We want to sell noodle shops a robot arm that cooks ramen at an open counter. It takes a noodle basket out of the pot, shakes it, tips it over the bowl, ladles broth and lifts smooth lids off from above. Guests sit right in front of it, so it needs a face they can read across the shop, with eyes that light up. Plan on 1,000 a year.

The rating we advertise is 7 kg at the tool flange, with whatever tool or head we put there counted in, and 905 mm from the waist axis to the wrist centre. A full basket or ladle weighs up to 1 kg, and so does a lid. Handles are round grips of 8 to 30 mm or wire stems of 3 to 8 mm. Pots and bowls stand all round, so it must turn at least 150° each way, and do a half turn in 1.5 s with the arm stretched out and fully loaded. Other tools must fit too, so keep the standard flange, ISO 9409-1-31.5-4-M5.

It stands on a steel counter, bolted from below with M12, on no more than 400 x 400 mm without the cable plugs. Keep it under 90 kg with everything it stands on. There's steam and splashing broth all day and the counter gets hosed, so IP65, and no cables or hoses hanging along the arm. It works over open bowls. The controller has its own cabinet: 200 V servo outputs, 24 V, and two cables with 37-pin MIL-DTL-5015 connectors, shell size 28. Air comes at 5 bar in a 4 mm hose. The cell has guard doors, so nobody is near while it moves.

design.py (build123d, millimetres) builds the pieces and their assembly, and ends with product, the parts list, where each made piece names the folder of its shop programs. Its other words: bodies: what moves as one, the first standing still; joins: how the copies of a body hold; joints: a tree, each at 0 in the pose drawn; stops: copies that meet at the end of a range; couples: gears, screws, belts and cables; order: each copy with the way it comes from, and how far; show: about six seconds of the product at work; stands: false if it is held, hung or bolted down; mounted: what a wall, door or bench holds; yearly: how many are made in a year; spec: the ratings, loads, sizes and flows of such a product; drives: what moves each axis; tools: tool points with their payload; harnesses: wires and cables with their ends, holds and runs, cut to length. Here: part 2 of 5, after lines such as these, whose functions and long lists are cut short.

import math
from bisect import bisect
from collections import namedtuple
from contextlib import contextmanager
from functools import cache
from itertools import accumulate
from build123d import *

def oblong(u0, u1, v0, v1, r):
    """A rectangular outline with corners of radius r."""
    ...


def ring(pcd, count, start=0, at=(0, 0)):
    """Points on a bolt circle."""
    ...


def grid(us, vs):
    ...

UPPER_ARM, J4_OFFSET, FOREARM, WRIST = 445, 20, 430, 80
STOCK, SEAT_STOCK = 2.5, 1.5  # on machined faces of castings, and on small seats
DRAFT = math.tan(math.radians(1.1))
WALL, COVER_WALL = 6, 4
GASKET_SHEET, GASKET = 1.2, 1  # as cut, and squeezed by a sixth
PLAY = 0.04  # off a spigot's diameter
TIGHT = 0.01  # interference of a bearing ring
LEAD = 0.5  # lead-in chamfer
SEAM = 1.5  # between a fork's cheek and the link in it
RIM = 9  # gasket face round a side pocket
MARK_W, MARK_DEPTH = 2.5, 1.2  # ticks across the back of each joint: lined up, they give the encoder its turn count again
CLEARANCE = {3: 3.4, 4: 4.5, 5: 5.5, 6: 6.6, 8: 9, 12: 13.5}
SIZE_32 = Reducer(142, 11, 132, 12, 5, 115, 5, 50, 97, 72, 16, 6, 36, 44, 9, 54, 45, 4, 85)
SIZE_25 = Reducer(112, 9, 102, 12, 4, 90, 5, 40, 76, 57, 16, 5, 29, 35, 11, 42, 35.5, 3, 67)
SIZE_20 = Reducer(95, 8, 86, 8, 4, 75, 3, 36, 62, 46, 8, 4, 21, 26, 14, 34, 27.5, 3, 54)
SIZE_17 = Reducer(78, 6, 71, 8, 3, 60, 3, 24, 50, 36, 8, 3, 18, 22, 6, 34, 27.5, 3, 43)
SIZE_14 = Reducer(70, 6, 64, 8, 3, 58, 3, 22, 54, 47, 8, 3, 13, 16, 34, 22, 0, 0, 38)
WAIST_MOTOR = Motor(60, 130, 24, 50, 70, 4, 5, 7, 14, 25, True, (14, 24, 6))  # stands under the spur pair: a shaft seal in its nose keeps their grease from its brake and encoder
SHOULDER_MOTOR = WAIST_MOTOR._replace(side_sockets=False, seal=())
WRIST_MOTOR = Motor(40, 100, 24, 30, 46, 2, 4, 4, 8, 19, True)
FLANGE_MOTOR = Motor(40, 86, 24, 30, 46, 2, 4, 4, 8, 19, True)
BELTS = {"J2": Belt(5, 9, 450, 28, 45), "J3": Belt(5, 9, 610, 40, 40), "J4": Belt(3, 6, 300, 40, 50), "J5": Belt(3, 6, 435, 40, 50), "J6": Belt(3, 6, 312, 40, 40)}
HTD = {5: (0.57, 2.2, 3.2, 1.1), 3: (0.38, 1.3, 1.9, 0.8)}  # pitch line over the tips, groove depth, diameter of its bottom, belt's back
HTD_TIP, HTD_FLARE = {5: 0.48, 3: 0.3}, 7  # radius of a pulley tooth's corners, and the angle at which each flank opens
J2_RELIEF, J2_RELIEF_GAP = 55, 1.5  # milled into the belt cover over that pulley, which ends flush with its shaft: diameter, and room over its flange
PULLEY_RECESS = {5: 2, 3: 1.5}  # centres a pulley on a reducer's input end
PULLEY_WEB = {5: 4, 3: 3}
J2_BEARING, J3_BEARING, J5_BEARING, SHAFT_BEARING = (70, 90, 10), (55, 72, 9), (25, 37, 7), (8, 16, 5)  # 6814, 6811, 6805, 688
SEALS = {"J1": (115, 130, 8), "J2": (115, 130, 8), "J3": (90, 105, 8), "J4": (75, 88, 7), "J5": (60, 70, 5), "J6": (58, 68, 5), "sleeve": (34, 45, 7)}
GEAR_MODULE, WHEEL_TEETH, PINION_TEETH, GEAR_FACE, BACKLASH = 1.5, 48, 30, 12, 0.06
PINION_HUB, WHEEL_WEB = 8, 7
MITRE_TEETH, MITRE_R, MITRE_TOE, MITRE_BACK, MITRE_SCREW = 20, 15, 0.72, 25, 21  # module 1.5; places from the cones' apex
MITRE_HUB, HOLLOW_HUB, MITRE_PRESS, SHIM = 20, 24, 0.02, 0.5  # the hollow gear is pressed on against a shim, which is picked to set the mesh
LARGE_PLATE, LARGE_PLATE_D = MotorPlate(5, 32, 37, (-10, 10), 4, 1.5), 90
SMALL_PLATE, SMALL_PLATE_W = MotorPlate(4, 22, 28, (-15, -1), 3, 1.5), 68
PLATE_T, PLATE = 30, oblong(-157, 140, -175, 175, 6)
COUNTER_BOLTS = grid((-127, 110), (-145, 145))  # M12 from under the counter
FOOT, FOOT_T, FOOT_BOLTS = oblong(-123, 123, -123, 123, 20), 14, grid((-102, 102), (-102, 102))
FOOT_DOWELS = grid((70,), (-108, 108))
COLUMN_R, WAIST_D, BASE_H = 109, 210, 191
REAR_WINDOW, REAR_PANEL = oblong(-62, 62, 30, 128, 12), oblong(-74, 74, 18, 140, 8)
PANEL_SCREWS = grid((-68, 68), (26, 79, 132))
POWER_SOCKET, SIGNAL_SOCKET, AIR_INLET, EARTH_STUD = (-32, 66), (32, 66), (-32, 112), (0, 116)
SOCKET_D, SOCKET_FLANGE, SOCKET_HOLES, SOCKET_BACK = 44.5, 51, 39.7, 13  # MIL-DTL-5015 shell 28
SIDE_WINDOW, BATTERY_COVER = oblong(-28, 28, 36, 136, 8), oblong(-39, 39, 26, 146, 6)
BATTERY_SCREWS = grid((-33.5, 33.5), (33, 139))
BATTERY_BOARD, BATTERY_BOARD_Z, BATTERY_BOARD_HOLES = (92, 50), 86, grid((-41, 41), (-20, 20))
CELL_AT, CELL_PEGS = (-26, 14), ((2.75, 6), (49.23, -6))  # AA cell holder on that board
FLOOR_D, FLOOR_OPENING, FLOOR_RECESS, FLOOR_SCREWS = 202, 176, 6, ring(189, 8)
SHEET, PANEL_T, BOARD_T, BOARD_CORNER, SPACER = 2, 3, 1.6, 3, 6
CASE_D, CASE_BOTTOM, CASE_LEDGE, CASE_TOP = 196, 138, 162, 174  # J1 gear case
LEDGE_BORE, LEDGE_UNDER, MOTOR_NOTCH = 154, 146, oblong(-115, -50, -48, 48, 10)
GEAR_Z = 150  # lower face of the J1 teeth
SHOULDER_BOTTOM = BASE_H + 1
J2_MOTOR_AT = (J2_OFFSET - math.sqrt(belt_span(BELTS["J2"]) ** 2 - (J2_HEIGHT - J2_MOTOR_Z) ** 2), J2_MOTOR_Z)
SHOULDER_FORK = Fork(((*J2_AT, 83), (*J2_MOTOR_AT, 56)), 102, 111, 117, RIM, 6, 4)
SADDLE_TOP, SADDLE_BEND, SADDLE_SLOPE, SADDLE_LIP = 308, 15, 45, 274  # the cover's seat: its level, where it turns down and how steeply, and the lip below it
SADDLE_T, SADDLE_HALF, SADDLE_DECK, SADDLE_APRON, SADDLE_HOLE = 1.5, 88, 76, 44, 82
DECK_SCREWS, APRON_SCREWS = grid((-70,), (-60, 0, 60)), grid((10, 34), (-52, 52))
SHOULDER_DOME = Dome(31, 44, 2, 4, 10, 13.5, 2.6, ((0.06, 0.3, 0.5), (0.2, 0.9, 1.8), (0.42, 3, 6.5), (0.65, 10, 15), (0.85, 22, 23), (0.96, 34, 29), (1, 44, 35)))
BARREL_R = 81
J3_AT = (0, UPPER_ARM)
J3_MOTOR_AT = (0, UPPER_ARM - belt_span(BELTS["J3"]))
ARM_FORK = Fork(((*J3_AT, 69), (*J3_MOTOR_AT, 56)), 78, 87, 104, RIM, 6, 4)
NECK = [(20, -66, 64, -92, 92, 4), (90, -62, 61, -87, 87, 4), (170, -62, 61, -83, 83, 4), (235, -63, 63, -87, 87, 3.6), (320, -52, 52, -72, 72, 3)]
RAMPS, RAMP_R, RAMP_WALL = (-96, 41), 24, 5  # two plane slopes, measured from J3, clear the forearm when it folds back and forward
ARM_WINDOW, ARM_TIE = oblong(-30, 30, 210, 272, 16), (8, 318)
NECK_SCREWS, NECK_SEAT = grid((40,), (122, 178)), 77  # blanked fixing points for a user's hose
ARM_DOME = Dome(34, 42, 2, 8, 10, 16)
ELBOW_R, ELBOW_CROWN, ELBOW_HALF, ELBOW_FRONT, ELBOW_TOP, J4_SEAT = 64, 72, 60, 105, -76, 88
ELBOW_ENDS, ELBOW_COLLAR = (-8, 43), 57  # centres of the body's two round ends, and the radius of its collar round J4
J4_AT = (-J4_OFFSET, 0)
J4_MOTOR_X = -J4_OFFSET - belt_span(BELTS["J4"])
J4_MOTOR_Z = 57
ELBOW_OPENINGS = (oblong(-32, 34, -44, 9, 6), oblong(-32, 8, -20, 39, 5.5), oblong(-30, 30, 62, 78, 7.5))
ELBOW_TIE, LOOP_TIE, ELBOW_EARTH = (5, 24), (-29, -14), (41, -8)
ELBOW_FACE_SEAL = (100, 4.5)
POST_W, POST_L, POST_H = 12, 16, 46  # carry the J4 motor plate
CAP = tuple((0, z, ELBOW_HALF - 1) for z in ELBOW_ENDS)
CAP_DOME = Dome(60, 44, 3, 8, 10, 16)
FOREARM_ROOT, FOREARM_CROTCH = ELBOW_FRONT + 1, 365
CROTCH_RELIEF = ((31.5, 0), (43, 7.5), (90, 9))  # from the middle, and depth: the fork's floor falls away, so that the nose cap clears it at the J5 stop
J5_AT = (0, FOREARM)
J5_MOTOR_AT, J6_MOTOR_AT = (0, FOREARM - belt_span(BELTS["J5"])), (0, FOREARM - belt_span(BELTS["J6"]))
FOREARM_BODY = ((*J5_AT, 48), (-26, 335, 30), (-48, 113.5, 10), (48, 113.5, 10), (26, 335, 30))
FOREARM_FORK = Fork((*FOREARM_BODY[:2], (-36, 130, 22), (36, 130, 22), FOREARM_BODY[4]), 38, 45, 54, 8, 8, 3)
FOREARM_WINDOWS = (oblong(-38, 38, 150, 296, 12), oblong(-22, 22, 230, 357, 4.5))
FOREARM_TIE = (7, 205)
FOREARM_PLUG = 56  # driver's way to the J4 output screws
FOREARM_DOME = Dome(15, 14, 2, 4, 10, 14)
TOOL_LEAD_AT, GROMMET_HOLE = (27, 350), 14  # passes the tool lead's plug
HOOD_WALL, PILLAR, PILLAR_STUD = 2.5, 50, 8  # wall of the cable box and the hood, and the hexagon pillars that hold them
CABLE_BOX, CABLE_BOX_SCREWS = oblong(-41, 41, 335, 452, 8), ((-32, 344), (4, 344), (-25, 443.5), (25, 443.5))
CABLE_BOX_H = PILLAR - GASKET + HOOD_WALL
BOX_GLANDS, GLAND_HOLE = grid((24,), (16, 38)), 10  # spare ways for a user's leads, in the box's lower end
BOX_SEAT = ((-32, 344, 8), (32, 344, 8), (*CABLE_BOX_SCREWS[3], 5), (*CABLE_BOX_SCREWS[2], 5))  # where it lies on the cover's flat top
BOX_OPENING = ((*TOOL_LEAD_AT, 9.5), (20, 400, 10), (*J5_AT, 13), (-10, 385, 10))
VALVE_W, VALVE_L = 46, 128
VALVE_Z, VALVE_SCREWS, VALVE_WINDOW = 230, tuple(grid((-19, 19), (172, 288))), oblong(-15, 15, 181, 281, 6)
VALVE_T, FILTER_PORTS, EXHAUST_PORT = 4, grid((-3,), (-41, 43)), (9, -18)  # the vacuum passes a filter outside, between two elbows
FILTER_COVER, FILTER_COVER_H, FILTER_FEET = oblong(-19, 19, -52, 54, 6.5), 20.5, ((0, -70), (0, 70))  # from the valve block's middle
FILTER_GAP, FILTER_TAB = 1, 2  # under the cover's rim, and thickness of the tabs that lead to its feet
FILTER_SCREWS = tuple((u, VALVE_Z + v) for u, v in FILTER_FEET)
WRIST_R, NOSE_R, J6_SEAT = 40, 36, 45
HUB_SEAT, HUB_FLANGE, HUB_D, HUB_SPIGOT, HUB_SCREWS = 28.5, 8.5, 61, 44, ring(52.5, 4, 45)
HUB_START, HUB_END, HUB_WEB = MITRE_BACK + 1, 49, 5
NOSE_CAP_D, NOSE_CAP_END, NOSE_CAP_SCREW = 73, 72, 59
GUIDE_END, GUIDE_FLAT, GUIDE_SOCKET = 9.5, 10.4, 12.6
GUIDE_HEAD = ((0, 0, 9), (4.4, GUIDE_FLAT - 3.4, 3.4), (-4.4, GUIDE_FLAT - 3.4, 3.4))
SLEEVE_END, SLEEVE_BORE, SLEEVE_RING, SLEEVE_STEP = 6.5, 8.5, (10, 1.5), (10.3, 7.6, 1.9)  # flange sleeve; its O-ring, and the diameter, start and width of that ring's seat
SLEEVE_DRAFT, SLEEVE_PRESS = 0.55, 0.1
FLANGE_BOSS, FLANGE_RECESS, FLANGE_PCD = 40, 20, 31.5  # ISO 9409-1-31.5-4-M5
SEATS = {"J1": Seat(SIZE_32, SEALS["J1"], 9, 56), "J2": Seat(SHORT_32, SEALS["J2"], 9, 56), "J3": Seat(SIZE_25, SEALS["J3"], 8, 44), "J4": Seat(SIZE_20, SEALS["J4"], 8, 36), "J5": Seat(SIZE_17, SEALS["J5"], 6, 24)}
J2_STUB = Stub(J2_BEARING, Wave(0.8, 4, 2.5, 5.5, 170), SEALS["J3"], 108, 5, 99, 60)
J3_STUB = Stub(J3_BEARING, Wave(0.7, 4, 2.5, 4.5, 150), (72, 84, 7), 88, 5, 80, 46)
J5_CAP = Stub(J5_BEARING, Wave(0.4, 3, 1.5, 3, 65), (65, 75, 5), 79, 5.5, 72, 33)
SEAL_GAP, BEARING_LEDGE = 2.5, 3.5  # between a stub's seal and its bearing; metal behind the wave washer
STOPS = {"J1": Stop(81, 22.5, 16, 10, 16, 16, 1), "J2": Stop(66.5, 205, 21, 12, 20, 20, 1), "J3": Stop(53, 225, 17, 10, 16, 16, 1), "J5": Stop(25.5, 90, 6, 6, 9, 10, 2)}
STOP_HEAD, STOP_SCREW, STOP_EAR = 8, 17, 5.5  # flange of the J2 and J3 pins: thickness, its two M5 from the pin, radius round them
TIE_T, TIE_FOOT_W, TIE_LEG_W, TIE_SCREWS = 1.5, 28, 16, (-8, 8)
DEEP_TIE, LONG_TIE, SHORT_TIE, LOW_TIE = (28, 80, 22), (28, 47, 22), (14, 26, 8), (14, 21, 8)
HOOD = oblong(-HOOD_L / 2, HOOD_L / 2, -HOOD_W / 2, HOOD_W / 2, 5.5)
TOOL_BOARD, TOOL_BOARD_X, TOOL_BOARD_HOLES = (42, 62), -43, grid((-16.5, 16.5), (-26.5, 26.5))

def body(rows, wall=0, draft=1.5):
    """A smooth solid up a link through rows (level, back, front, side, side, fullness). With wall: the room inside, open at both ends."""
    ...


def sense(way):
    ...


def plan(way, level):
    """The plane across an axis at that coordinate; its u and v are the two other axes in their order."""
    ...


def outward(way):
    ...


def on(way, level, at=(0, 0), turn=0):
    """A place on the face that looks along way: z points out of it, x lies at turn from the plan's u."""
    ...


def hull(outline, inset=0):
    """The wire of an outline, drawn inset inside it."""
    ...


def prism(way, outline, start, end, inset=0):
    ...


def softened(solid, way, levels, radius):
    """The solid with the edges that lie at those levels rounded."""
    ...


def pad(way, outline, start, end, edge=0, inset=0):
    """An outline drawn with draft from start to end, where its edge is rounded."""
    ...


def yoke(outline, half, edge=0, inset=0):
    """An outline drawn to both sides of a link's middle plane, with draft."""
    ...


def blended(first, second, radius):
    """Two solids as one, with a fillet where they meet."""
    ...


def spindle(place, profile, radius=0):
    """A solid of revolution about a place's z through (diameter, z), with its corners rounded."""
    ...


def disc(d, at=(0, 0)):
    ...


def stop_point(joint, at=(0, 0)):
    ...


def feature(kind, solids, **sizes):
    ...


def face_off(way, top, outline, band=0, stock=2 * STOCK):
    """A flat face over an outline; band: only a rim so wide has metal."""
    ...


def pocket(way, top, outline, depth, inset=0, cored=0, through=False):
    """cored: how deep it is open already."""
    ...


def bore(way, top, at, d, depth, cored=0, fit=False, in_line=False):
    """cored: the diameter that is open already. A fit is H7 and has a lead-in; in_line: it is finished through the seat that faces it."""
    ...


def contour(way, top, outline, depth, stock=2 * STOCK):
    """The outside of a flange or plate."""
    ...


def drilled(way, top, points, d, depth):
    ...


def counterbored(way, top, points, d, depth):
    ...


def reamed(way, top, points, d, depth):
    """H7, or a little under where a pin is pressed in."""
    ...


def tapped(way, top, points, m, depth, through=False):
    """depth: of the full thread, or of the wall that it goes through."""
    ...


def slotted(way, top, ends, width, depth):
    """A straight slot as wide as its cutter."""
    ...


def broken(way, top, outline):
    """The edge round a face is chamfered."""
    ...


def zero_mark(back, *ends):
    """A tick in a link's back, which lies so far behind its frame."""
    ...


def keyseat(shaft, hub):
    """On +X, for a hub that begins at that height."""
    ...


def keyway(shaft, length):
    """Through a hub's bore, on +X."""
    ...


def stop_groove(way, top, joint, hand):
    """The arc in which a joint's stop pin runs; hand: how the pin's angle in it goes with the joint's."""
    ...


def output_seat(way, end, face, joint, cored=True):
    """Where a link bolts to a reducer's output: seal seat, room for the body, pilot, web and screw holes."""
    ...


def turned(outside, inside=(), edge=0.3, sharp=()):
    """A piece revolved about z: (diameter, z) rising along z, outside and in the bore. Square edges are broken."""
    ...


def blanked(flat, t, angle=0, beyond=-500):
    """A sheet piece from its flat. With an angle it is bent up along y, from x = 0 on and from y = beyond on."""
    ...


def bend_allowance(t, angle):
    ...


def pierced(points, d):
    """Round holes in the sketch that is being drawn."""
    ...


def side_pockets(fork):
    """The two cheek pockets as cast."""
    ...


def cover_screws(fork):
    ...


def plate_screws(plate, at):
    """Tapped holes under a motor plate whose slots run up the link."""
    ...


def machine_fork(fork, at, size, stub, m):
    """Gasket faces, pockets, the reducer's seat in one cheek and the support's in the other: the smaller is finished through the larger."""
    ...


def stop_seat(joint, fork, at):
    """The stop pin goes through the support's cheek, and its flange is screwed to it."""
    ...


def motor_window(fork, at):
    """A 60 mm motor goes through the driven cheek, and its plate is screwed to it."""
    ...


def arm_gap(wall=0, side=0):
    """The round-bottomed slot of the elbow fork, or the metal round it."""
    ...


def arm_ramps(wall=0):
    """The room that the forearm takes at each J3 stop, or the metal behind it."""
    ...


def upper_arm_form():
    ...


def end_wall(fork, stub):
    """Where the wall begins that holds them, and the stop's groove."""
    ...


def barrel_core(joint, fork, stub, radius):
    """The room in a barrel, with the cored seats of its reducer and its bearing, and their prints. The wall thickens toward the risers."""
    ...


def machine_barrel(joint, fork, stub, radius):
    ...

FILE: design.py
@cache
def upper_arm_core():
    with BuildPart() as core:
        add(yoke(ARM_FORK.outline, ARM_FORK.gap, 3, WALL - 0.5))
        add(body(NECK, WALL) & prism("Y", oblong(-80, 80, 30, 300, 5), 0.5 - ARM_FORK.gap, ARM_FORK.gap - 0.5))
        add([arm_gap(WALL, WALL), *arm_ramps(RAMP_WALL)], mode=Mode.SUBTRACT)
        add([prism("Y", disc(9, p), 11.5 - NECK_SEAT, -100) for p in NECK_SCREWS], mode=Mode.SUBTRACT)
        size, _, web, _ = SEATS["J2"]
        add(prism("Y", disc(2 * (BARREL_R - WALL) - 8), size.out_z - size.ft - SHOULDER_FORK.floor + web + 4, -100), mode=Mode.SUBTRACT)  # metal for the reducer's seat
        add(prism("Y", disc(2 * BARREL_R), end_wall(SHOULDER_FORK, J2_STUB), 100), mode=Mode.SUBTRACT)
        add(barrel_core("J2", SHOULDER_FORK, J2_STUB, BARREL_R))
    return core.part


def make_upper_arm():
    fork = ARM_FORK
    wall = fork.floor - fork.gap
    with BuildPart() as arm:
        add(upper_arm_form())
        add([upper_arm_core(), arm_gap(), *arm_ramps()], mode=Mode.SUBTRACT)
        machine_barrel("J2", SHOULDER_FORK, J2_STUB, BARREL_R)
        machine_fork(fork, J3_AT, SIZE_25, J3_STUB, 4)
        motor_window(fork, J3_MOTOR_AT)
        pocket("+Y", fork.floor, ARM_WINDOW, wall + 1, through=True)
        tapped("+Y", fork.floor, grid((ARM_TIE[0] + 2 * TIE_T + SHORT_TIE[2],), [ARM_TIE[1] + v for v in TIE_SCREWS]), 4, 5.6)
        stop_seat("J3", fork, J3_AT)
        face_off("-X", -BARREL_R - 1.5, oblong(-30, 30, -12, 12, 5))  # the gate's stub
        zero_mark(BARREL_R, (-SHOULDER_FORK.gap, 0), (8 - SHOULDER_FORK.gap, 0))
        zero_mark(fork.outline[0][2] + 0.5, (2 - fork.gap, UPPER_ARM), (-6 - fork.gap, UPPER_ARM))
        counterbored("-Y", -NECK_SEAT - 7, NECK_SCREWS, 8, 7)
        tapped("-Y", -NECK_SEAT, NECK_SCREWS, 4, 7.2)
    return arm.part


def elbow_body(top, wall=0):
    """Round under the J4 axis and at both ends; above the axis it rises to the cap's face."""
    outline, r = [(0, z, ELBOW_HALF) for z in ELBOW_ENDS], ELBOW_HALF - wall
    with BuildPart(mode=Mode.PRIVATE) as egg:
        with BuildSketch(plan("X", -J4_OFFSET)):
            add(Face(hull(outline, wall)))
            Rectangle(2 * r, 400, align=(Align.MIN, Align.CENTER), mode=Mode.SUBTRACT)
        revolve(axis=Axis((*J4_AT, 0), (0, 0, 1)), revolution_arc=180)
        add(prism("X", outline, -J4_OFFSET, top, wall))
    return egg.part.solid()


def elbow_barrel(wall=0):
    """Crowned, so that it follows the round bottom of the fork."""
    half = ARM_FORK.gap - SEAM + STOCK
    rim = [(0, -half), (wall - ELBOW_R, -half), (wall - ELBOW_CROWN, 0), (wall - ELBOW_R, half), (0, half)]
    edges = [Edge.make_line(*rim[:2]), Edge.make_three_point_arc(*rim[1:4]), Edge.make_line(*rim[3:]), Edge.make_line(rim[4], rim[0])]
    return Solid.revolve(Face(Wire(edges)), 360, Axis.Y)


@cache
def elbow_form():
    front = ELBOW_FRONT + STOCK
    with BuildPart() as form:
        collar = prism("Z", disc(2 * ELBOW_COLLAR, J4_AT), ELBOW_ENDS[1], front + 2)
        add(blended((elbow_body(ELBOW_TOP - STOCK - 2) + collar).solid(), elbow_barrel(), 9))
        add(yoke(oblong(ELBOW_TOP - STOCK, 90, -90, front, 1), ARM_FORK.gap + STOCK), mode=Mode.INTERSECT)
    return form.part


@cache
def elbow_core():
    size, seat = SIZE_20, SEATS["J3"]
    web = seat.size.out_z - seat.size.ft - ARM_FORK.floor + seat.web + 1.5
    with BuildPart() as core:
        add([elbow_body(ELBOW_TOP, WALL), prism("Z", disc(2 * (ELBOW_COLLAR - WALL), J4_AT), ELBOW_ENDS[1], J4_SEAT)])
        add(prism("Y", oblong(ELBOW_TOP + 9, 80, -90, J4_SEAT - 10, 4), web + 0.5, 80), mode=Mode.INTERSECT)
        add(prism("Y", disc(2 * ELBOW_R), end_wall(ARM_FORK, J3_STUB), 80), mode=Mode.SUBTRACT)
        add(barrel_core("J3", ARM_FORK, J3_STUB, ELBOW_R))
        add(softened((elbow_barrel(WALL) & prism("Y", disc(2 * ELBOW_CROWN), web, end_wall(ARM_FORK, J3_STUB))).solid(), "Y", [web, end_wall(ARM_FORK, J3_STUB)], 3))
        add(spindle(Pos(*J4_AT), [(size.body - 2 * STOCK, J4_SEAT - 20), (size.body - 2 * STOCK, J4_SEAT + STOCK), (size.od - 2, J4_SEAT + STOCK), (size.od - 2, ELBOW_FRONT + 30)], 3))
    return core.part


def cap_screws():
    """Two at each end of the cap."""
    return [ring(2 * r - RIM, 1, start + turn, (u, v))[0] for (u, v, r), start in zip(CAP, (180, 0)) for turn in (50, 130)]


def post_screws():
    return grid((-SMALL_PLATE.across, SMALL_PLATE.across), (J4_MOTOR_Z - POST_L + 5,))


def make_elbow():
    size = SIZE_20
    with BuildPart() as elbow:
        add(elbow_form())
        add(elbow_core(), mode=Mode.SUBTRACT)
        machine_barrel("J3", ARM_FORK, J3_STUB, ELBOW_R)
        face_off("+Z", ELBOW_FRONT, oblong(-78, 38, -ELBOW_HALF, ELBOW_HALF, 8))
        bore("+Z", ELBOW_FRONT, J4_AT, size.od + 3, ELBOW_FRONT - J4_SEAT, cored=size.body - 2 * STOCK)
        bore("+Z", ELBOW_FRONT, J4_AT, *ELBOW_FACE_SEAL, cored=size.od + 3, fit=True)
        bore("+Z", J4_SEAT, J4_AT, size.body, 11, cored=size.body - 2 * STOCK, fit=True)
        tapped("+Z", J4_SEAT, ring(size.pcd, size.n, 180 / size.n, J4_AT), size.m, 10, through=True)
        face_off("-X", ELBOW_TOP, oblong(-ELBOW_HALF, ELBOW_HALF, -72, ELBOW_FRONT, 8))
        broken("-X", ELBOW_TOP, [(0, z, ELBOW_HALF) for z in ELBOW_ENDS])
        for opening in ELBOW_OPENINGS:
            pocket("-X", ELBOW_TOP, opening, 13, through=True)
        tapped("-X", ELBOW_TOP, cap_screws(), 4, 9)
        ties = [(y + k * (2 * TIE_T + sizes[2]), z + v) for (y, z), k, sizes in ((ELBOW_TIE, 1, LONG_TIE), (LOOP_TIE, -1, SHORT_TIE)) for v in TIE_SCREWS]
        tapped("-X", ELBOW_TOP, [*post_screws(), *ties, ELBOW_EARTH], 4, 12, through=True)
        zero_mark(ELBOW_R + 1, (-ARM_FORK.gap, 0), (7 - ARM_FORK.gap, 0))
        zero_mark(-ELBOW_TOP - 1, (0, ELBOW_FRONT + 2), (0, ELBOW_FRONT - 1))  # in the collar's chamfer: it ends outside the cap's gasket
    return elbow.part


@cache
def forearm_form():
    with BuildPart() as form:
        add(yoke(FOREARM_BODY, FOREARM_FORK.face + STOCK))
        add(side_pockets(FOREARM_FORK), mode=Mode.SUBTRACT)
    return form.part


def wrist_gap(half, wall=0):
    """The slot of the wrist fork, or the metal under it."""
    side = [(x - 0.3 * wall, FOREARM_CROTCH - depth - wall) for x, depth in CROTCH_RELIEF] + [(CROTCH_RELIEF[-1][0], FOREARM + 80)]
    face = Face(Wire.make_polygon([(x, -half, z) for x, z in side + [(-x, z) for x, z in reversed(side)]]))
    return Solid.extrude(face.fillet_2d(4, face.vertices()), (0, 2 * half, 0))


@cache
def forearm_core():
    half, seat = FOREARM_FORK.gap, SEATS["J4"]
    face = J4_SEAT + seat.size.out_z
    with BuildPart() as core:
        add(yoke(oblong(-50, 50, face + seat.web + 1.5, FOREARM_CROTCH - WALL, 6), half, 3, DRAFT * half))
        add(wrist_gap(half + 1, WALL), mode=Mode.SUBTRACT)
        add(softened(wrist_gap(half), "Y", [-half, half], 3))
        add(prism("Z", disc(FOREARM_PLUG), FOREARM_CROTCH - 20, FOREARM_CROTCH + 10))
        add(spindle(Location(), [(seat.size.body - 1, FOREARM_ROOT - 30), (seat.size.body - 1, face - 4), (seat.hole - 2 * STOCK, face - 4), (seat.hole - 2 * STOCK, face + 20)], 3))
    return core.part


def make_forearm():
    fork = FOREARM_FORK
    wall = fork.floor - fork.gap
    with BuildPart() as arm:
        add(forearm_form())
        add(forearm_core(), mode=Mode.SUBTRACT)
        for way in ("-Y", "+Y"):
            face_off(way, sense(way) * fork.face, oblong(-58, 58, FOREARM_ROOT - STOCK, 130, 4))
        machine_fork(fork, J5_AT, SIZE_17, J5_CAP, 3)
        for way, motor in (("-Y", J5_MOTOR_AT), ("+Y", J6_MOTOR_AT)):
            pocket(way, sense(way) * fork.floor, FOREARM_WINDOWS[1], wall + 1, through=True)
            tapped(way, sense(way) * fork.floor, plate_screws(SMALL_PLATE, motor), SMALL_PLATE.m, wall, through=True)
        pocket("+Y", fork.floor, FOREARM_WINDOWS[0], wall + 1, through=True)
        x, z = FOREARM_TIE
        pocket("-Y", -fork.floor, oblong(-38, x + 2 * TIE_T, 150, z + 17, 8), wall + 1, through=True)
        tapped("-Y", -fork.floor, grid((x + 2 * TIE_T + LONG_TIE[2],), [z + v for v in TIE_SCREWS]), 4, wall, through=True)
        pocket("-Y", -fork.floor, oblong(-42, 42, 312, 357, 15), wall + 1, through=True)  # to the J6 plugs, and the tool lead's way out
        face_off("-Z", FOREARM_ROOT, oblong(-58, 58, -fork.face, fork.face, 4))
        output_seat("-Z", FOREARM_ROOT, J4_SEAT + SIZE_20.out_z, "J4")
        zero_mark(58.5, (0, FOREARM_ROOT), (0, FOREARM_ROOT + 12))
        zero_mark(FOREARM_BODY[0][2] + 0.3, (2 - fork.gap, FOREARM), (-6 - fork.gap, FOREARM))
    return arm.part


@cache
def wrist_housing_form():
    half = FOREARM_FORK.gap - SEAM + STOCK
    with BuildPart() as form:
        add(prism("Z", disc(2 * NOSE_R), 0, WRIST) & yoke(oblong(-50, 50, -10, J6_SEAT + STOCK, 4), half))
        add(yoke(disc(2 * WRIST_R), half))
    return form.part


@cache
def wrist_housing_core():
    seat = SEATS["J5"]
    with BuildPart() as core:
        add(spindle(on("+Y", 0), [(seat.size.body - 1, -60), (seat.size.body - 1, -31), (seat.hole - 2 * STOCK, -31), (seat.hole - 2 * STOCK, -19), (HUB_SPIGOT - 2 * STOCK, -19), (HUB_SPIGOT - 2 * STOCK, 60)], 3))
        add(prism("Z", disc(31), 0, J6_SEAT + 25))
    return core.part


def make_wrist_housing():
    """Turns between the forearm's cheeks, and holds the mitre gears of J6."""
    end, middle, size = FOREARM_FORK.gap - SEAM, (0, 0), SIZE_14
    face = SIZE_17.out_z - SIZE_17.ft - FOREARM_FORK.floor
    with BuildPart() as housing:
        add(wrist_housing_form())
        add(wrist_housing_core(), mode=Mode.SUBTRACT)
        face_off("-Y", -end, disc(2 * WRIST_R))
        output_seat("-Y", -end, face, "J5", cored=False)
        face_off("+Y", end, disc(2 * WRIST_R))
        bore("+Y", end, middle, J5_CAP.seal[0] + 2, end - HUB_SEAT, cored=HUB_SPIGOT - 2 * STOCK)
        bore("+Y", end, middle, *J5_CAP.seal[1:], cored=J5_CAP.seal[0] + 2, fit=True)
        bore("+Y", HUB_SEAT, middle, HUB_SPIGOT, HUB_SEAT - face - SEATS["J5"].web, fit=True)
        tapped("+Y", HUB_SEAT, HUB_SCREWS, 3, 6.5)
        face_off("+Z", J6_SEAT, disc(2 * NOSE_R))
        bore("+Z", J6_SEAT, middle, 36, J6_SEAT - 6, cored=31)
        bore("+Z", J6_SEAT, middle, size.body, size.spigot + 0.5, cored=36, fit=True)
        tapped("+Z", J6_SEAT, ring(size.pcd, size.n, 180 / size.n), size.m, 5.5)
        zero_mark(WRIST_R, (-end - 2, 0), (6 - end, 0))
    return housing.part


# ---- Covers: domed shells with a boss under each screw, which sits in a scallop of the edge
COVER_BOSS = 5  # thickness where a cover is tapped; it stays 1.5 clear of the J5 pulley


def tapered(way, level, outline, dome, start, wall):
    """A dome over two circles that is highest over the first, and runs out into the link at the second."""
    (u, v, hub), (s, t, tail) = outline
    along = plan(way, 0).from_local_coords((s - u, t - v)).normalized()
    skin = [(start, *[start * math.tan(math.radians(dome.draft))] * 2), *[(share * dome.height, *insets) for share, *insets in dome.levels]]
    rings = []
    for k, (height, *insets) in enumerate(skin):
        below, above = skin[max(k - 1, 0)], skin[min(k + 1, len(skin) - 1)]
        leans = [0 if k == 0 else math.pi / 2 if k == len(skin) - 1 else math.atan2(above[i] - below[i], above[0] - below[0]) for i in (1, 2)]
        (high, a), (low, b) = [(height - wall * math.sin(lean), inset + wall * math.cos(lean)) for inset, lean in zip(insets, leans)]
        fall = dome.taper * max(height, 0) / dome.height + math.degrees((high - low) / (math.dist((u, v), (s, t)) + tail - b))
        flat = plan(way, level + sense(way) * high)
        rings.append((flat * hull(((u, v, hub - a), (s, t, tail - b)))).rotate(Axis(flat.from_local_coords((u, v)), outward(way).cross(along)), fall))
    return Solid.make_loft(rings)


def domed(way, level, outline, dome, start, wall=0):
    """An outline that rises from start and curves over into a flat top; wall: so far inside the cover's skin."""
    if dome.taper:
        return tapered(way, level, outline, dome, start, wall)
    slope, top = math.tan(math.radians(dome.draft)), dome.height - wall
    shoulder = 0.72 * dome.height - 0.5 * wall
    poles = [(start, wall + slope * start), (shoulder, wall + slope * shoulder), (top, 0.22 * dome.reach + 0.75 * wall), (top, dome.reach)]
    rings = [plan(way, level + sense(way) * h) * hull(outline, inset) for h, inset in poles]
    faces = [Face(rings[0]), Face(rings[-1])]
    for edges in zip(*[wire.edges() for wire in rings]):
        rise, foot = Edge.make_bezier(*[edge @ 0 for edge in edges]), edges[0]
        if foot.geom_type == GeomType.LINE:
            faces.append(Face.extrude(rise, foot @ 1 - foot @ 0))
        else:
            faces.append(Face.revolve(rise, math.degrees(foot.length / foot.radius), Axis(foot.arc_center, plan(way, 0).z_dir)))
    return Solid(Shell(faces))


def cover_form(way, face, outline, dome, *_):
    return domed(way, face + sense(way) * GASKET, outline, dome, -STOCK)


def cover_core(way, face, outline, dome, screws, m, bosses=()):
    level, height = lambda h: face + sense(way) * (GASKET + h), dome.height
    with BuildPart() as room:
        add(domed(way, level(0), outline, dome, -STOCK - 0.5, COVER_WALL))
        add([pad(way, disc(dome.boss, p), level(height), level(-3 * STOCK), inset=-DRAFT * height) for p in screws], mode=Mode.SUBTRACT)
        for p in bosses:
            add(pad(way, disc(10, p), level(height), level(height - COVER_BOSS)), mode=Mode.SUBTRACT)
    return room.part


def machine_cover(way, face, outline, dome, screws, m, bosses=()):
    k, back = sense(way), "+-"[way[0] == "+"] + way[1]
    face_off(back, face + k * GASKET, outline, band=2 * m + 6)
    broken(back, face + k * GASKET, outline)
    drilled(back, face + k * GASKET, screws, CLEARANCE[m], dome.seat + 1)
    counterbored(way, face + k * (GASKET + dome.height), screws, dome.well, dome.height - dome.seat)


def fork_cover(way, fork, dome, bosses=()):
    return way, sense(way) * fork.face, fork.outline, dome, tuple(cover_screws(fork)), fork.m, bosses


SHOULDER_BELT_COVER, SHOULDER_CABLE_COVER = (fork_cover(way, SHOULDER_FORK, SHOULDER_DOME) for way in ("-Y", "+Y"))
UPPER_ARM_COVER = fork_cover("+Y", ARM_FORK, ARM_DOME)
ELBOW_CAP = ("-X", ELBOW_TOP, CAP, CAP_DOME, tuple(cap_screws()), 4)
FOREARM_CABLE_COVER = fork_cover("-Y", FOREARM_FORK, FOREARM_DOME, CABLE_BOX_SCREWS)
FOREARM_VALVE_COVER = fork_cover("+Y", FOREARM_FORK, FOREARM_DOME, (*VALVE_SCREWS, *FILTER_SCREWS))
FOREARM_SIDE = FOREARM_FORK.face + GASKET + FOREARM_DOME.height


def make_shoulder_belt_cover():
    rim = SHOULDER_FORK.face + GASKET
    depth = SHOULDER_FORK.floor + SHOULDER_MOTOR.reach + J2_RELIEF_GAP - rim
    with BuildPart() as cover:
        add(cover_form(*SHOULDER_BELT_COVER))
        add(cover_core(*SHOULDER_BELT_COVER), mode=Mode.SUBTRACT)
        machine_cover(*SHOULDER_BELT_COVER)
        pocket("+Y", -rim, disc(J2_RELIEF, J2_MOTOR_AT), depth, cored=depth - 2 * STOCK)
    return cover.part


def make_shoulder_cable_cover():
    with BuildPart() as cover:
        add(cover_form(*SHOULDER_CABLE_COVER))
        add(cover_core(*SHOULDER_CABLE_COVER), mode=Mode.SUBTRACT)
        machine_cover(*SHOULDER_CABLE_COVER)
    return cover.part


def make_upper_arm_cover():
    with BuildPart() as cover:
        add(cover_form(*UPPER_ARM_COVER))
        add(cover_core(*UPPER_ARM_COVER), mode=Mode.SUBTRACT)
        machine_cover(*UPPER_ARM_COVER)
    return cover.part


def make_elbow_cap():
    with BuildPart() as cap:
        add(cover_form(*ELBOW_CAP))
        add(cover_core(*ELBOW_CAP), mode=Mode.SUBTRACT)
        machine_cover(*ELBOW_CAP)
    return cap.part


def make_forearm_cable_cover():
    with BuildPart() as cover:
        add(cover_form(*FOREARM_CABLE_COVER))
        add(cover_core(*FOREARM_CABLE_COVER), mode=Mode.SUBTRACT)
        machine_cover(*FOREARM_CABLE_COVER)
        drilled("-Y", -FOREARM_SIDE, [J5_AT], 19, COVER_WALL + 1)
        drilled("-Y", -FOREARM_SIDE, [TOOL_LEAD_AT], GROMMET_HOLE, COVER_WALL + 1)
        tapped("-Y", -FOREARM_SIDE, CABLE_BOX_SCREWS, 3, COVER_BOSS, through=True)
    return cover.part


def make_forearm_valve_cover():
    with BuildPart() as cover:
        add(cover_form(*FOREARM_VALVE_COVER))
        add(cover_core(*FOREARM_VALVE_COVER), mode=Mode.SUBTRACT)
        machine_cover(*FOREARM_VALVE_COVER)
        pocket("+Y", FOREARM_SIDE, VALVE_WINDOW, COVER_WALL + 1, through=True)
        tapped("+Y", FOREARM_SIDE, [*VALVE_SCREWS, *FILTER_SCREWS], 3, COVER_BOSS, through=True)
    return cover.part


# ======================================================================== Plates, panels and gaskets
def make_mounting_plate():
    with BuildPart() as plate:
        add(prism("Z", PLATE, -PLATE_T - 1, 1, -1))
        face_off("+Z", 0, PLATE, stock=1.5)
        contour("+Z", 0, PLATE, PLATE_T / 2 + 1, stock=4)
        broken("+Z", 0, PLATE)
        tapped("+Z", 0, FOOT_BOLTS, 12, 20)
        reamed("+Z", 0, FOOT_DOWELS, 7.98, 10)
        face_off("-Z", -PLATE_T, PLATE, stock=1.5)
        contour("-Z", -PLATE_T, PLATE, PLATE_T / 2, stock=4)
        broken("-Z", -PLATE_T, PLATE)
        tapped("-Z", -PLATE_T, COUNTER_BOLTS, 12, 20)
    return plate.part


def lid(outline, t, holes, threads=(), opening=None):
    """A flat piece; holes and threads are (points, diameter)."""
    with BuildPart() as piece:
        with BuildSketch(mode=Mode.PRIVATE) as flat:
            add(Face(hull(outline), [opening] if opening else []))
            for points, d in holes:
                pierced(points, d)
        blanked(flat.sketch, t)
        for points, m in threads:
            tapped("+Z", t, points, m, t, through=True)
    return piece.part


def socket_screws(at):
    return ring(SOCKET_HOLES * math.sqrt(2), 4, 45, at)


def battery_spacers():
    return [(v, BATTERY_BOARD_Z + u) for u, v in BATTERY_BOARD_HOLES]


def make_floor_plate():
    return lid(disc(FLOOR_D), SHEET, [(FLOOR_SCREWS, CLEARANCE[4])])


def make_floor_gasket():
    return lid(disc(FLOOR_D), GASKET_SHEET, [(FLOOR_SCREWS, CLEARANCE[4])], opening=hull(disc(FLOOR_OPENING + 2)))


def make_connector_panel():
    holes = [(PANEL_SCREWS, CLEARANCE[4]), ([POWER_SOCKET, SIGNAL_SOCKET], SOCKET_D - 2.5), ([AIR_INLET], 12.5)]
    return lid(REAR_PANEL, PANEL_T, holes, [(socket_screws(POWER_SOCKET) + socket_screws(SIGNAL_SOCKET), 3), ([EARTH_STUD], 4)])


def make_panel_gasket():
    return lid(REAR_PANEL, GASKET_SHEET, [(PANEL_SCREWS, CLEARANCE[4])], opening=hull(REAR_WINDOW))


def make_battery_cover():
    return lid(BATTERY_COVER, PANEL_T, [(BATTERY_SCREWS, CLEARANCE[4])], [(battery_spacers(), 3)])


def make_battery_gasket():
    return lid(BATTERY_COVER, GASKET_SHEET, [(BATTERY_SCREWS, CLEARANCE[4])], opening=hull(SIDE_WINDOW))


def fork_gasket(fork):
    return lid(fork.outline, GASKET_SHEET, [(cover_screws(fork), CLEARANCE[fork.m])], opening=hull(fork.outline, fork.rim))


def make_shoulder_gasket():
    return fork_gasket(SHOULDER_FORK)


def make_upper_arm_gasket():
    return fork_gasket(ARM_FORK)


def make_forearm_gasket():
    return fork_gasket(FOREARM_FORK)


def make_cap_gasket():
    return lid(CAP, GASKET_SHEET, [(cap_screws(), CLEARANCE[4])], opening=hull(CAP, RIM))

def make_socket_gasket():
    half = SOCKET_FLANGE / 2
    return lid(oblong(-half, half, -half, half, 5), GASKET_SHEET, [(socket_screws((0, 0)), CLEARANCE[3])], opening=hull(disc(SOCKET_D - 2.5)))


def make_valve_gasket():
    outline = oblong(-VALVE_W / 2, VALVE_W / 2, VALVE_Z - VALVE_L / 2, VALVE_Z + VALVE_L / 2, 4)
    return lid(outline, GASKET_SHEET, [(VALVE_SCREWS, CLEARANCE[3])], opening=hull(VALVE_WINDOW))


def make_box_gasket():
    return lid(BOX_SEAT, GASKET_SHEET, [(CABLE_BOX_SCREWS, CLEARANCE[3])], opening=hull(BOX_OPENING))


def make_hood_gasket():
    return rim_gasket(HOOD)


def motor_plate(plate, motor, width, round_ends):
    """The motor is screwed to it; its slots tension the belt."""
    with BuildPart() as piece:
        with BuildSketch(mode=Mode.PRIVATE) as flat:
            RectangleRounded(width + 2 * round_ends, 2 * plate.half, 3)
            if round_ends:
                Circle(width / 2, mode=Mode.INTERSECT)
            Circle(motor.spigot / 2 + 0.15, mode=Mode.SUBTRACT)
            with Locations(*grid((-plate.across, plate.across), plate.along)):
                SlotCenterToCenter(2 * plate.travel, CLEARANCE[plate.m], rotation=90, mode=Mode.SUBTRACT)
        blanked(flat.sketch, plate.t)
        tapped("+Z", plate.t, ring(motor.pcd, 4, 45), motor.m, plate.t, through=True)
    return piece.part


def make_large_motor_plate():
    return motor_plate(LARGE_PLATE, SHOULDER_MOTOR, LARGE_PLATE_D, True)


def make_small_motor_plate():
    return motor_plate(SMALL_PLATE, WRIST_MOTOR, SMALL_PLATE_W, False)


def tie_bracket(foot, leg, screws):
    """An angle with a slot for the tie that holds the harness."""
    end = bend_allowance(TIE_T, 90) + leg
    with BuildPart() as bracket:
        with BuildSketch(mode=Mode.PRIVATE) as flat:
            add(Face(hull(oblong(-foot, -2, -TIE_FOOT_W / 2, TIE_FOOT_W / 2, 3))))
            add(Face(hull(oblong(-8, end, -TIE_LEG_W / 2, TIE_LEG_W / 2, 3))))
            pierced(grid((-screws,), TIE_SCREWS), CLEARANCE[4])
            with Locations((end - 6, 0)):
                SlotOverall(9, 4, rotation=90, mode=Mode.SUBTRACT)
        blanked(flat.sketch, TIE_T, 90)
    return bracket.part


def make_deep_tie_bracket():
    return tie_bracket(*DEEP_TIE)


def make_long_tie_bracket():
    return tie_bracket(*LONG_TIE)


def make_short_tie_bracket():
    return tie_bracket(*SHORT_TIE)


def make_low_tie_bracket():
    return tie_bracket(*LOW_TIE)


def make_motor_post():
    """Stands on the elbow's top face (z = 0); the J4 motor plate is screwed to its +X side."""
    with BuildPart() as post:
        Box(POST_L, POST_W, POST_H + 1, align=(Align.MAX, Align.CENTER, Align.MIN))
        face_off("+Z", POST_H, oblong(-POST_L, 0, -POST_W / 2, POST_W / 2, 1), stock=1.5)
        drilled("+Z", POST_H, [(5 - POST_L, 0)], CLEARANCE[4], POST_H / 2 + 1)
        drilled("-Z", 0, [(5 - POST_L, 0)], CLEARANCE[4], POST_H / 2 + 1)
        tapped("+X", 0, [(0, ELBOW_TOP - J4_MOTOR_X - v) for v in SMALL_PLATE.along], 3, 5)
    return post.part


def saddle_sheet(t):
    """Bent over the saddle's ridge; x runs forward, and the upper face lies on the seat."""
    zone = bend_allowance(t, SADDLE_SLOPE)
    with BuildPart() as sheet:
        with BuildSketch(mode=Mode.PRIVATE) as flat:
            add(Face(hull(oblong(-SADDLE_DECK, zone + SADDLE_APRON, -SADDLE_HALF, SADDLE_HALF, 6))))
            pierced(DECK_SCREWS + [(zone + x, y) for x, y in APRON_SCREWS], CLEARANCE[4])
        blanked(flat.sketch, t, SADDLE_SLOPE)
    return sheet.part


def make_saddle_cover():
    return saddle_sheet(SADDLE_T)


def make_saddle_gasket():
    return saddle_sheet(GASKET_SHEET)


def moulded_shell(outline, height):
    """An open box with even walls and draft; z = 0 on its rim."""
    add(pad("Z", outline, 0, height, 1.5 * HOOD_WALL))
    add(pad("Z", outline, 0, height - HOOD_WALL, HOOD_WALL / 2, HOOD_WALL), mode=Mode.SUBTRACT)


def rim_gasket(outline):
    return lid(outline, GASKET_SHEET, [], opening=hull(outline, 4))


def box_glands():
    _, v, r = CABLE_BOX[0]
    return [on("-Y", v - r + DRAFT * z, (x, z)) for x, z in BOX_GLANDS]


def make_box_floor():
    return lid(CABLE_BOX, SHEET, [(CABLE_BOX_SCREWS, CLEARANCE[3])], opening=hull(BOX_OPENING))


def make_box_rim_gasket():
    return rim_gasket(CABLE_BOX)


def make_cable_box():
    """Covers the loop in which the tool's lead and hose enter the wrist along J5; it is screwed to four pillars that stand on its floor."""
    with BuildPart() as box:
        moulded_shell(CABLE_BOX, CABLE_BOX_H)
        with Locations(*[(u, v, CABLE_BOX_H) for u, v in CABLE_BOX_SCREWS]):
            Hole(CLEARANCE[3] / 2, HOOD_WALL)
        with Locations(*box_glands()):
            Hole(GLAND_HOLE / 2, HOOD_WALL + 1)
    return box.part


def make_filter_cover():
    """Hides the vacuum filter and the silencer. z = 0 on its rim, which stays off the valve block to let air and water out; its feet stand on the forearm's cover."""
    foot = GASKET + VALVE_T + FILTER_GAP
    with BuildPart() as cover:
        add(pad("Z", [(*p, 5) for p in FILTER_FEET], 0, FILTER_TAB))
        add([pad("Z", disc(9, p), FILTER_TAB / 2, -foot) for p in FILTER_FEET])
        moulded_shell(FILTER_COVER, FILTER_COVER_H)
        with Locations(*[(*p, FILTER_TAB) for p in FILTER_FEET]):
            Hole(CLEARANCE[3] / 2, FILTER_TAB + foot + 1)
    return cover.part


def board(size, holes, pegs=()):
    with BuildPart() as card:
        with BuildSketch():
            RectangleRounded(*size, BOARD_CORNER)
            pierced(holes, 3.2)
            if pegs:
                pierced(pegs, 2.64)
        extrude(amount=BOARD_T)
    return card.part


def make_battery_board():
    return board(BATTERY_BOARD, BATTERY_BOARD_HOLES, [(CELL_AT[0] + u, CELL_AT[1] + v) for u, v in CELL_PEGS])


def make_tool_board():
    return board(TOOL_BOARD, TOOL_BOARD_HOLES)


# ======================================================================== Gears, pulleys, stubs and sleeves
def tooth_gaps(teeth, z, module=GEAR_MODULE, face=GEAR_FACE):
    """What the hob takes from a blank: involute flanks, 20 degrees, a tooth on +x."""
    pitch = module * teeth / 2
    base, root, tip = pitch * math.cos(math.radians(20)), pitch - 1.25 * module, pitch + module + 0.2
    involute = lambda r: math.tan(math.acos(min(base / r, 1))) - math.acos(min(base / r, 1))
    half = lambda r: math.pi / teeth / 2 + BACKLASH / pitch / 2 - involute(pitch) + involute(r)
    flank = [Vector(r * math.cos(half(r)), r * math.sin(half(r)), z) for r in (root + (tip - root) * k / 5 for k in range(6))]
    other = [Vector(p.X, -p.Y, z) for p in flank]
    gap = Face(Wire([Edge.make_spline(flank), Edge.make_line(flank[-1], other[-1]), Edge.make_spline(other[::-1]), Edge.make_line(other[0], flank[0])]))
    return [Rot(0, 0, 360 * (k + 0.5) / teeth) * Solid.extrude(gap, (0, 0, face)) for k in range(teeth)]


WHEEL_SEAT = CASE_TOP - SIZE_32.low - GEAR_Z


def make_waist_wheel():
    size, od, top = SIZE_32, GEAR_MODULE * (WHEEL_TEETH + 2), WHEEL_SEAT + 2
    with BuildPart() as wheel:
        turned([(od, 0), (od, GEAR_FACE), (63.6, GEAR_FACE), (62, GEAR_FACE + 0.8), (62, top)],
               [(55, 0), (55, WHEEL_SEAT - WHEEL_WEB - 0.8), (53.4, WHEEL_SEAT - WHEEL_WEB), (size.bore, WHEEL_SEAT - WHEEL_WEB), (size.bore, WHEEL_SEAT), (size.in_d, WHEEL_SEAT), (size.in_d, top)])
        drilled("+Z", WHEEL_SEAT, ring(size.in_pcd, 6), CLEARANCE[size.in_m], WHEEL_WEB + 0.5)
        add(tooth_gaps(WHEEL_TEETH, 0), mode=Mode.SUBTRACT)
    return wheel.part


def make_waist_pinion():
    od, top, shaft = GEAR_MODULE * (PINION_TEETH + 2), PINION_HUB + GEAR_FACE, WAIST_MOTOR.shaft
    with BuildPart() as pinion:
        turned([(2 * shaft, 0), (2 * shaft, PINION_HUB - 0.8), (2 * shaft + 1.6, PINION_HUB), (od, PINION_HUB), (od, top)], [(shaft, 0), (shaft, top)])
        for way in ("+X", "+Y"):
            tapped(way, shaft, [(0, PINION_HUB / 2)], 4, shaft / 2 + 0.5, through=True)
        keyway(shaft, top)
        add(tooth_gaps(PINION_TEETH, PINION_HUB), mode=Mode.SUBTRACT)
    return pinion.part


def tips(pitch, teeth):
    return round(teeth * pitch / math.pi - 2 * HTD[pitch][0], 2)


def pulley_rim(pitch, teeth):
    """The HTD form counter-clockwise from the groove on +x, as (point, radius of the arc that leads to it): hollow if negative, 0 for a flank."""
    _, depth, width, _ = HTD[pitch]
    tip, r, corner, flare = tips(pitch, teeth) / 2, width / 2, HTD_TIP[pitch], math.radians(HTD_FLARE)
    bottom, up, aside = Vector(tip - depth + r, 0), Vector(math.cos(flare), math.sin(flare)), Vector(-math.sin(flare), math.cos(flare))
    low = bottom + aside * (r + corner)
    flank = math.sqrt(low.dot(up) ** 2 + (tip - corner) ** 2 - low.length**2) - low.dot(up)
    side = [bottom + aside * r, bottom + aside * r + up * flank, (low + up * flank).normalized() * tip]
    groove = [*[Vector(p.X, -p.Y) for p in reversed(side)], *side]
    return [(p.rotate(Axis.Z, 360 * k / teeth), radius) for k in range(teeth) for p, radius in zip(groove, (tip, corner, 0, -r, 0, corner))]


def toothed_face(pitch, teeth):
    rim, edges = pulley_rim(pitch, teeth), []
    for (a, _), (b, r) in zip(rim[-1:] + rim, rim):
        rise = r and r - math.copysign(math.sqrt(r**2 - (b - a).length ** 2 / 4), r)
        edges.append(Edge.make_three_point_arc(a, (a + b) / 2 + (b - a).normalized().cross(Vector(0, 0, rise)), b) if r else Edge.make_line(a, b))
    return Face(Wire(edges))


def input_pulley(size, belt):
    """Centred on a reducer's input end and screwed to it."""
    od, face, recess = tips(belt.pitch, belt.driven), belt.width + 2, PULLEY_RECESS[belt.pitch]
    web, heads = recess + PULLEY_WEB[belt.pitch], size.in_pcd + 2 * size.in_m + 1
    with BuildPart() as pulley:
        turned([(round(od) + 1.5, 0), (round(od) + 1.5, face)], [(size.in_d, 0), (size.in_d, recess), (size.bore, recess), (size.bore, web), (heads, web), (heads, face)])
        drilled("+Z", web, ring(size.in_pcd, 6), CLEARANCE[size.in_m], web - recess + 0.3)
        gaps = prism("Z", disc(od + 10), 0, face) - Solid.extrude(toothed_face(belt.pitch, belt.driven), (0, 0, face))
        feature("teeth", gaps, pitch=belt.pitch, teeth=belt.driven, face=face)
    return pulley.part


def make_shoulder_pulley():
    return input_pulley(SIZE_32, BELTS["J2"])


def make_elbow_pulley():
    return input_pulley(SIZE_25, BELTS["J3"])


def make_wrist_pulley():
    return input_pulley(SIZE_20, BELTS["J4"])


def support_stub(stub, fork):
    """Goes through the cheek (z = 0 on its pocket floor) and the link's seal with its bearing pressed on; the harness runs through it."""
    journal, spigot = stub.bearing[0], stub.seal[0] - PLAY
    collar = fork.gap - fork.floor - SEAM - stub.seal[2] - SEAL_GAP
    end = collar - stub.bearing[2]
    with BuildPart() as piece:
        turned([(journal + TIGHT, end), (journal + TIGHT, collar), (journal + 5, collar), (journal + 5, collar + 1), (spigot - 1.2, collar + 1), (spigot, collar + 3), (spigot, 0), (stub.flange, 0), (stub.flange, stub.t)],
               [(stub.bore + 4, end), (stub.bore, end + 2), (stub.bore, stub.t - 6), (stub.bore + 12, stub.t)], LEAD)
        drilled("+Z", stub.t, ring(stub.pcd, 6), CLEARANCE[4], stub.t + 0.5)
        tapped("+Z", stub.t, ring(stub.pcd, 2, 30), 4, stub.t, through=True)  # for the screws that jack it out
    return piece.part


def make_shoulder_stub():
    return support_stub(J2_STUB, SHOULDER_FORK)


def make_elbow_stub():
    return support_stub(J3_STUB, ARM_FORK)


def make_bearing_cap():
    """Holds the J5 support bearing in the forearm's cheek (z = 0 on its pocket floor), and the groove of the J5 stop; the wrist's seal runs on its skirt."""
    cap, wall = J5_CAP, FOREARM_FORK.floor - FOREARM_FORK.gap
    seat, spigot, skirt = cap.bearing[2] + cap.wave.fitted - wall, cap.seal[0] - PLAY, -wall - SEAM - cap.seal[2] - 1
    with BuildPart() as piece:
        turned([(spigot - 0.8, skirt), (spigot, skirt + 1.5), (spigot, 0), (cap.flange, 0), (cap.flange, cap.t)],
               [(HUB_D + 1, skirt), (HUB_D + 1, -wall), (cap.bearing[1], -wall), (cap.bearing[1], seat), (cap.bore, seat), (cap.bore, cap.t)])
        drilled("+Z", cap.t, ring(cap.pcd, 6), CLEARANCE[3], cap.t + 0.5)
        stop_groove("-Z", -wall, "J5", 1)
    return piece.part


def make_wrist_hub():
    """Screwed into the wrist housing: journal of the J5 support bearing, and seat of the cross shaft's two bearings. z is the housing's Y."""
    journal, seat, width, top = J5_BEARING[0], SHAFT_BEARING[1], SHAFT_BEARING[2], HUB_SEAT + HUB_FLANGE
    with BuildPart() as hub:
        turned([(HUB_SPIGOT - PLAY, HUB_START), (HUB_SPIGOT - PLAY, HUB_SEAT), (HUB_D, HUB_SEAT), (HUB_D, top), (journal + 3.5, top), (journal + 3.5, FOREARM_FORK.gap), (journal + TIGHT, FOREARM_FORK.gap), (journal + TIGHT, HUB_END)],
               [(seat, HUB_START), (seat, HUB_START + width), (seat - 3, HUB_START + width), (seat - 3, HUB_END - width), (seat, HUB_END - width), (seat, HUB_END)])
        drilled("+Z", top, HUB_SCREWS, CLEARANCE[3], HUB_FLANGE + 0.5)
        counterbored("+Z", top, HUB_SCREWS, 6, HUB_FLANGE - HUB_WEB)
        reamed("+Z", top, stop_point("J5"), STOPS["J5"].shank - 0.02, HUB_FLANGE + 1)
    return hub.part


def stop_pin(joint, fork):
    """Its flange lies on the cheek (z = 0); the tip goes through it with the sleeve on, and carries that in the link's groove."""
    stop, wall = STOPS[joint], fork.floor - fork.gap
    head, shank, end = 2 * (STOP_SCREW + STOP_EAR + 1), stop.shank - PLAY, wall + SEAM + 0.5 + stop.length
    with BuildPart() as pin:
        turned([(head, -STOP_HEAD), (head, 0), (shank, 0), (shank, wall), (stop.pin + 3, wall), (stop.pin, wall + 1.5), (stop.pin, end)])
        contour("-Z", -STOP_HEAD, ((0, -STOP_SCREW, STOP_EAR), (0, 0, stop.shank / 2 + 0.2), (0, STOP_SCREW, STOP_EAR), (0, 0, stop.shank / 2 + 0.2)), STOP_HEAD + 0.5, stock=16)
        drilled("-Z", -STOP_HEAD, ring(2 * STOP_SCREW, 2, 90), CLEARANCE[5], STOP_HEAD + 0.5)
    return pin.part


def make_waist_stop():
    """Pressed into the gear case up to its collar; its tail reaches into the base's ledge, and dowels the case. z is the base's."""
    stop = STOPS["J1"]
    tail, seat, collar, end = stop.shank - PLAY, stop.shank + 0.04, stop.shank + 2, SHOULDER_BOTTOM + 0.5 + stop.length
    with BuildPart() as pin:
        turned([(tail, LEDGE_UNDER), (tail, CASE_LEDGE), (seat, CASE_LEDGE + 1), (seat, CASE_TOP), (collar, CASE_TOP), (collar, BASE_H - 1), (stop.pin + 3, BASE_H - 1), (stop.pin, BASE_H + 0.5), (stop.pin, end)])
    return pin.part


def make_shoulder_stop():
    return stop_pin("J2", SHOULDER_FORK)


def make_elbow_stop():
    return stop_pin("J3", ARM_FORK)


MITRE_KEY, CROSS_PULLEY = 13, HUB_END + SHIM  # where the two keyed hubs begin


def make_cross_shaft():
    """On the J5 axis: the J6 belt's pulley outside, a mitre gear inside."""
    d, end = SHAFT_BEARING[0], FOREARM_FORK.floor + FLANGE_MOTOR.reach
    with BuildPart() as shaft:
        turned([(d - TIGHT, 12), (d - TIGHT, MITRE_BACK), (10.4, MITRE_BACK), (10.4, HUB_START), (d + TIGHT, HUB_START), (d + TIGHT, HUB_END), (d - TIGHT, CROSS_PULLEY), (d - TIGHT, end)], edge=0.2)
        add(spindle(Pos(0, 0, end), [(2.9, 0), (0, -2.5)]), mode=Mode.SUBTRACT)  # centre hole
        for hub in (MITRE_KEY, CROSS_PULLEY):
            keyseat(d, hub)
    return shaft.part


WRIST_CENTRE = FOREARM_FORK.floor + SIZE_17.ft - SIZE_17.out_z  # from the J5 reducer's output face


def sleeve_head(joint):
    """Is pressed into the link's web, where a barb keeps it; z = 0 on the reducer's output face."""
    _, _, web, hole = SEATS[joint]
    return [(hole + SLEEVE_PRESS, 0), (hole + SLEEVE_PRESS, web + 0.3), (hole + 0.8, web + 0.3), (hole + 0.8, web + 0.8), (hole - 0.6, web + 2.5)]


def drawn(length):
    """What a moulded sleeve's draft takes off a diameter over that length."""
    return 2 * abs(length) * math.tan(math.radians(SLEEVE_DRAFT))


def make_waist_sleeve():
    """Lines the J1 reducer's spinning bore; the gear case's seal runs on its end."""
    size, head = SIZE_32, sleeve_head("J1")
    tube, end, top = SEALS["sleeve"][0], CASE_BOTTOM + 1 - CASE_TOP - size.out_z, head[-1][1]
    with BuildPart() as sleeve:
        turned([(tube, end), (tube, 0), *head], [(tube - 2.4, end), (tube - 4, end + 1.5), (tube - 4, top - 6.5), (tube + 3, top)], sharp=[head[2]])
    return sleeve.part


def make_forearm_sleeve():
    """Lines the J4 reducer's spinning bore; its head is cored out from above."""
    (tube, tip, end), head = sleeve_tube(SIZE_20, 8), sleeve_head("J4")
    rim, top = head[-1]
    mouth = tip - 2.6 + drawn(top - end)
    with BuildPart() as sleeve:
        turned([(tip, end), (tube, -0.8), (tube + 0.5, -0.25), (tube + 1.6, 0), *head, (rim - 3, top), (rim - 3.4, 2.6), (rim - 4.6, 2), (mouth + 5.6, 2), (mouth + 4.4, 2.6), (mouth + 4, top)],
               [(tip - 2.6, end), (mouth, top - 2), (mouth + 1.6, top)], 0.2, sharp=[head[2]])
    return sleeve.part


def sleeve_tube(size, past):
    """A moulded sleeve's diameter under its head, and the diameter and place of its tip, so far past the reducer."""
    tube, end = size.bore - 0.6, -size.out_z - size.low - past
    return tube, tube - drawn(end), end


def guide_bore():
    """The wrist sleeve's blind bore."""
    (_, tip, end), blind = sleeve_tube(SIZE_17, 12), WRIST_CENTRE + GUIDE_END - 2.5
    floor = tip - 2.4 - drawn(blind - 2 - end)
    return spindle(Location(), [(tip - 2.4, end), (floor, blind - 2), (floor - 4, blind)])


def guide_socket():
    """The stepped socket in which the flange sleeve and its O-ring turn."""
    steps = [(GUIDE_SOCKET + 0.6, GUIDE_FLAT), (GUIDE_SOCKET, GUIDE_FLAT - 0.3), (GUIDE_SOCKET, SLEEVE_STEP[1]), (SLEEVE_STEP[0] + 0.3, SLEEVE_STEP[1]), (SLEEVE_STEP[0] + 0.1, 3)]
    return spindle(on("+Y", 0, (0, WRIST_CENTRE)), steps)


def make_wrist_sleeve():
    """Lines the J5 reducer's bore. Its head goes on as an elbow with a socket for the flange sleeve, and parts the tool lead from the mitre gears and their grease."""
    (tube, tip, end), head = sleeve_tube(SIZE_17, 12), sleeve_head("J5")
    rim, neck = head[-1]
    with BuildPart() as sleeve:
        turned([(tip, end), (tube, 0), (tube + 0.3, neck - 2.5), (rim - 2.8, neck - 2.5), (rim - 2.5, 0), *head], edge=0.2, sharp=[head[2]])
        add(pad("Z", GUIDE_HEAD, neck, WRIST_CENTRE + GUIDE_END, 1))
        add([guide_bore(), guide_socket()], mode=Mode.SUBTRACT)
    return sleeve.part


FLANGE_T = WRIST - J6_SEAT - SIZE_14.out_z


def make_flange_sleeve():
    """Lines the J6 input shaft; pressed into the tool flange (z = 0 on its face), with its collar under the tool's spigot. Its end turns in the wrist sleeve on an O-ring."""
    (spigot, start, width), end, seat, tube = SLEEVE_STEP, SLEEVE_END - WRIST, -6, SIZE_14.bore - 0.4
    shoulder, top = start + width - WRIST, seat + 0.9
    mouth = SLEEVE_BORE + drawn(top - end)
    with BuildPart() as sleeve:
        turned([(spigot - drawn(shoulder - end), end), (spigot, shoulder), (tube - drawn(shoulder + FLANGE_T), shoulder), (tube, -FLANGE_T), (14.1 - drawn(4.5), -FLANGE_T), (14.1, seat - 2.5), (14.1, seat), (18, seat), (18, top)],
               [(SLEEVE_BORE, end), (mouth, top - 2), (mouth + 2.5, top)], 0.2, sharp=[(18, seat), (18, top)])
    return sleeve.part


def make_nose_cap():
    """Shrouds the J6 reducer and its screws, and holds the seal that runs on the tool flange. z is the wrist's."""
    size, (_, seat, width) = SIZE_14, SEALS["J6"]
    skirt, heads = size.od + 0.2, J6_SEAT + size.ft + size.m + 0.5
    with BuildPart() as cap:
        turned([(NOSE_CAP_D, J6_SEAT), (NOSE_CAP_D, NOSE_CAP_END)],
               [(skirt, J6_SEAT), (skirt, heads), (size.body, heads), (size.body, NOSE_CAP_SCREW + 4), (size.body + 2, NOSE_CAP_SCREW + 5), (size.body + 2, NOSE_CAP_END - width), (seat, NOSE_CAP_END - width), (seat, NOSE_CAP_END)])
        for way in ("-X", "+Y"):
            tapped(way, sense(way) * NOSE_CAP_D / 2, [(0, NOSE_CAP_SCREW)], 4, (NOSE_CAP_D - size.body) / 2, through=True)
        zero_mark(NOSE_CAP_D / 2, (0, NOSE_CAP_END + 2), (0, NOSE_CAP_END - 5))
    return cap.part


def make_tool_flange():
    """ISO 9409-1-31.5-4-M5; z = 0 on its face."""
    size = SIZE_14
    with BuildPart() as flange:
        turned([(size.body, -FLANGE_T - 2), (size.body, -6), (FLANGE_BOSS, -6), (FLANGE_BOSS, 0)],
               [(size.out_d, -FLANGE_T - 2), (size.out_d, -FLANGE_T), (14, -FLANGE_T), (14, -6), (FLANGE_RECESS, -6), (FLANGE_RECESS, 0)])
        tapped("+Z", 0, ring(FLANGE_PCD, 4, 45), 5, 8)
        reamed("+Z", 0, ring(FLANGE_PCD, 1), 5, 7)
        drilled("+Z", -6, ring(size.out_pcd, size.out_n, 180 / size.out_n), CLEARANCE[3], FLANGE_T - 5.7)
        counterbored("+Z", -6, ring(size.out_pcd, size.out_n, 180 / size.out_n), 6, 3)
        slotted("+Z", -6, [(-size.body / 2 - 2, 0), (4 - size.body / 2, 0)], MARK_W, MARK_DEPTH)
    return flange.part
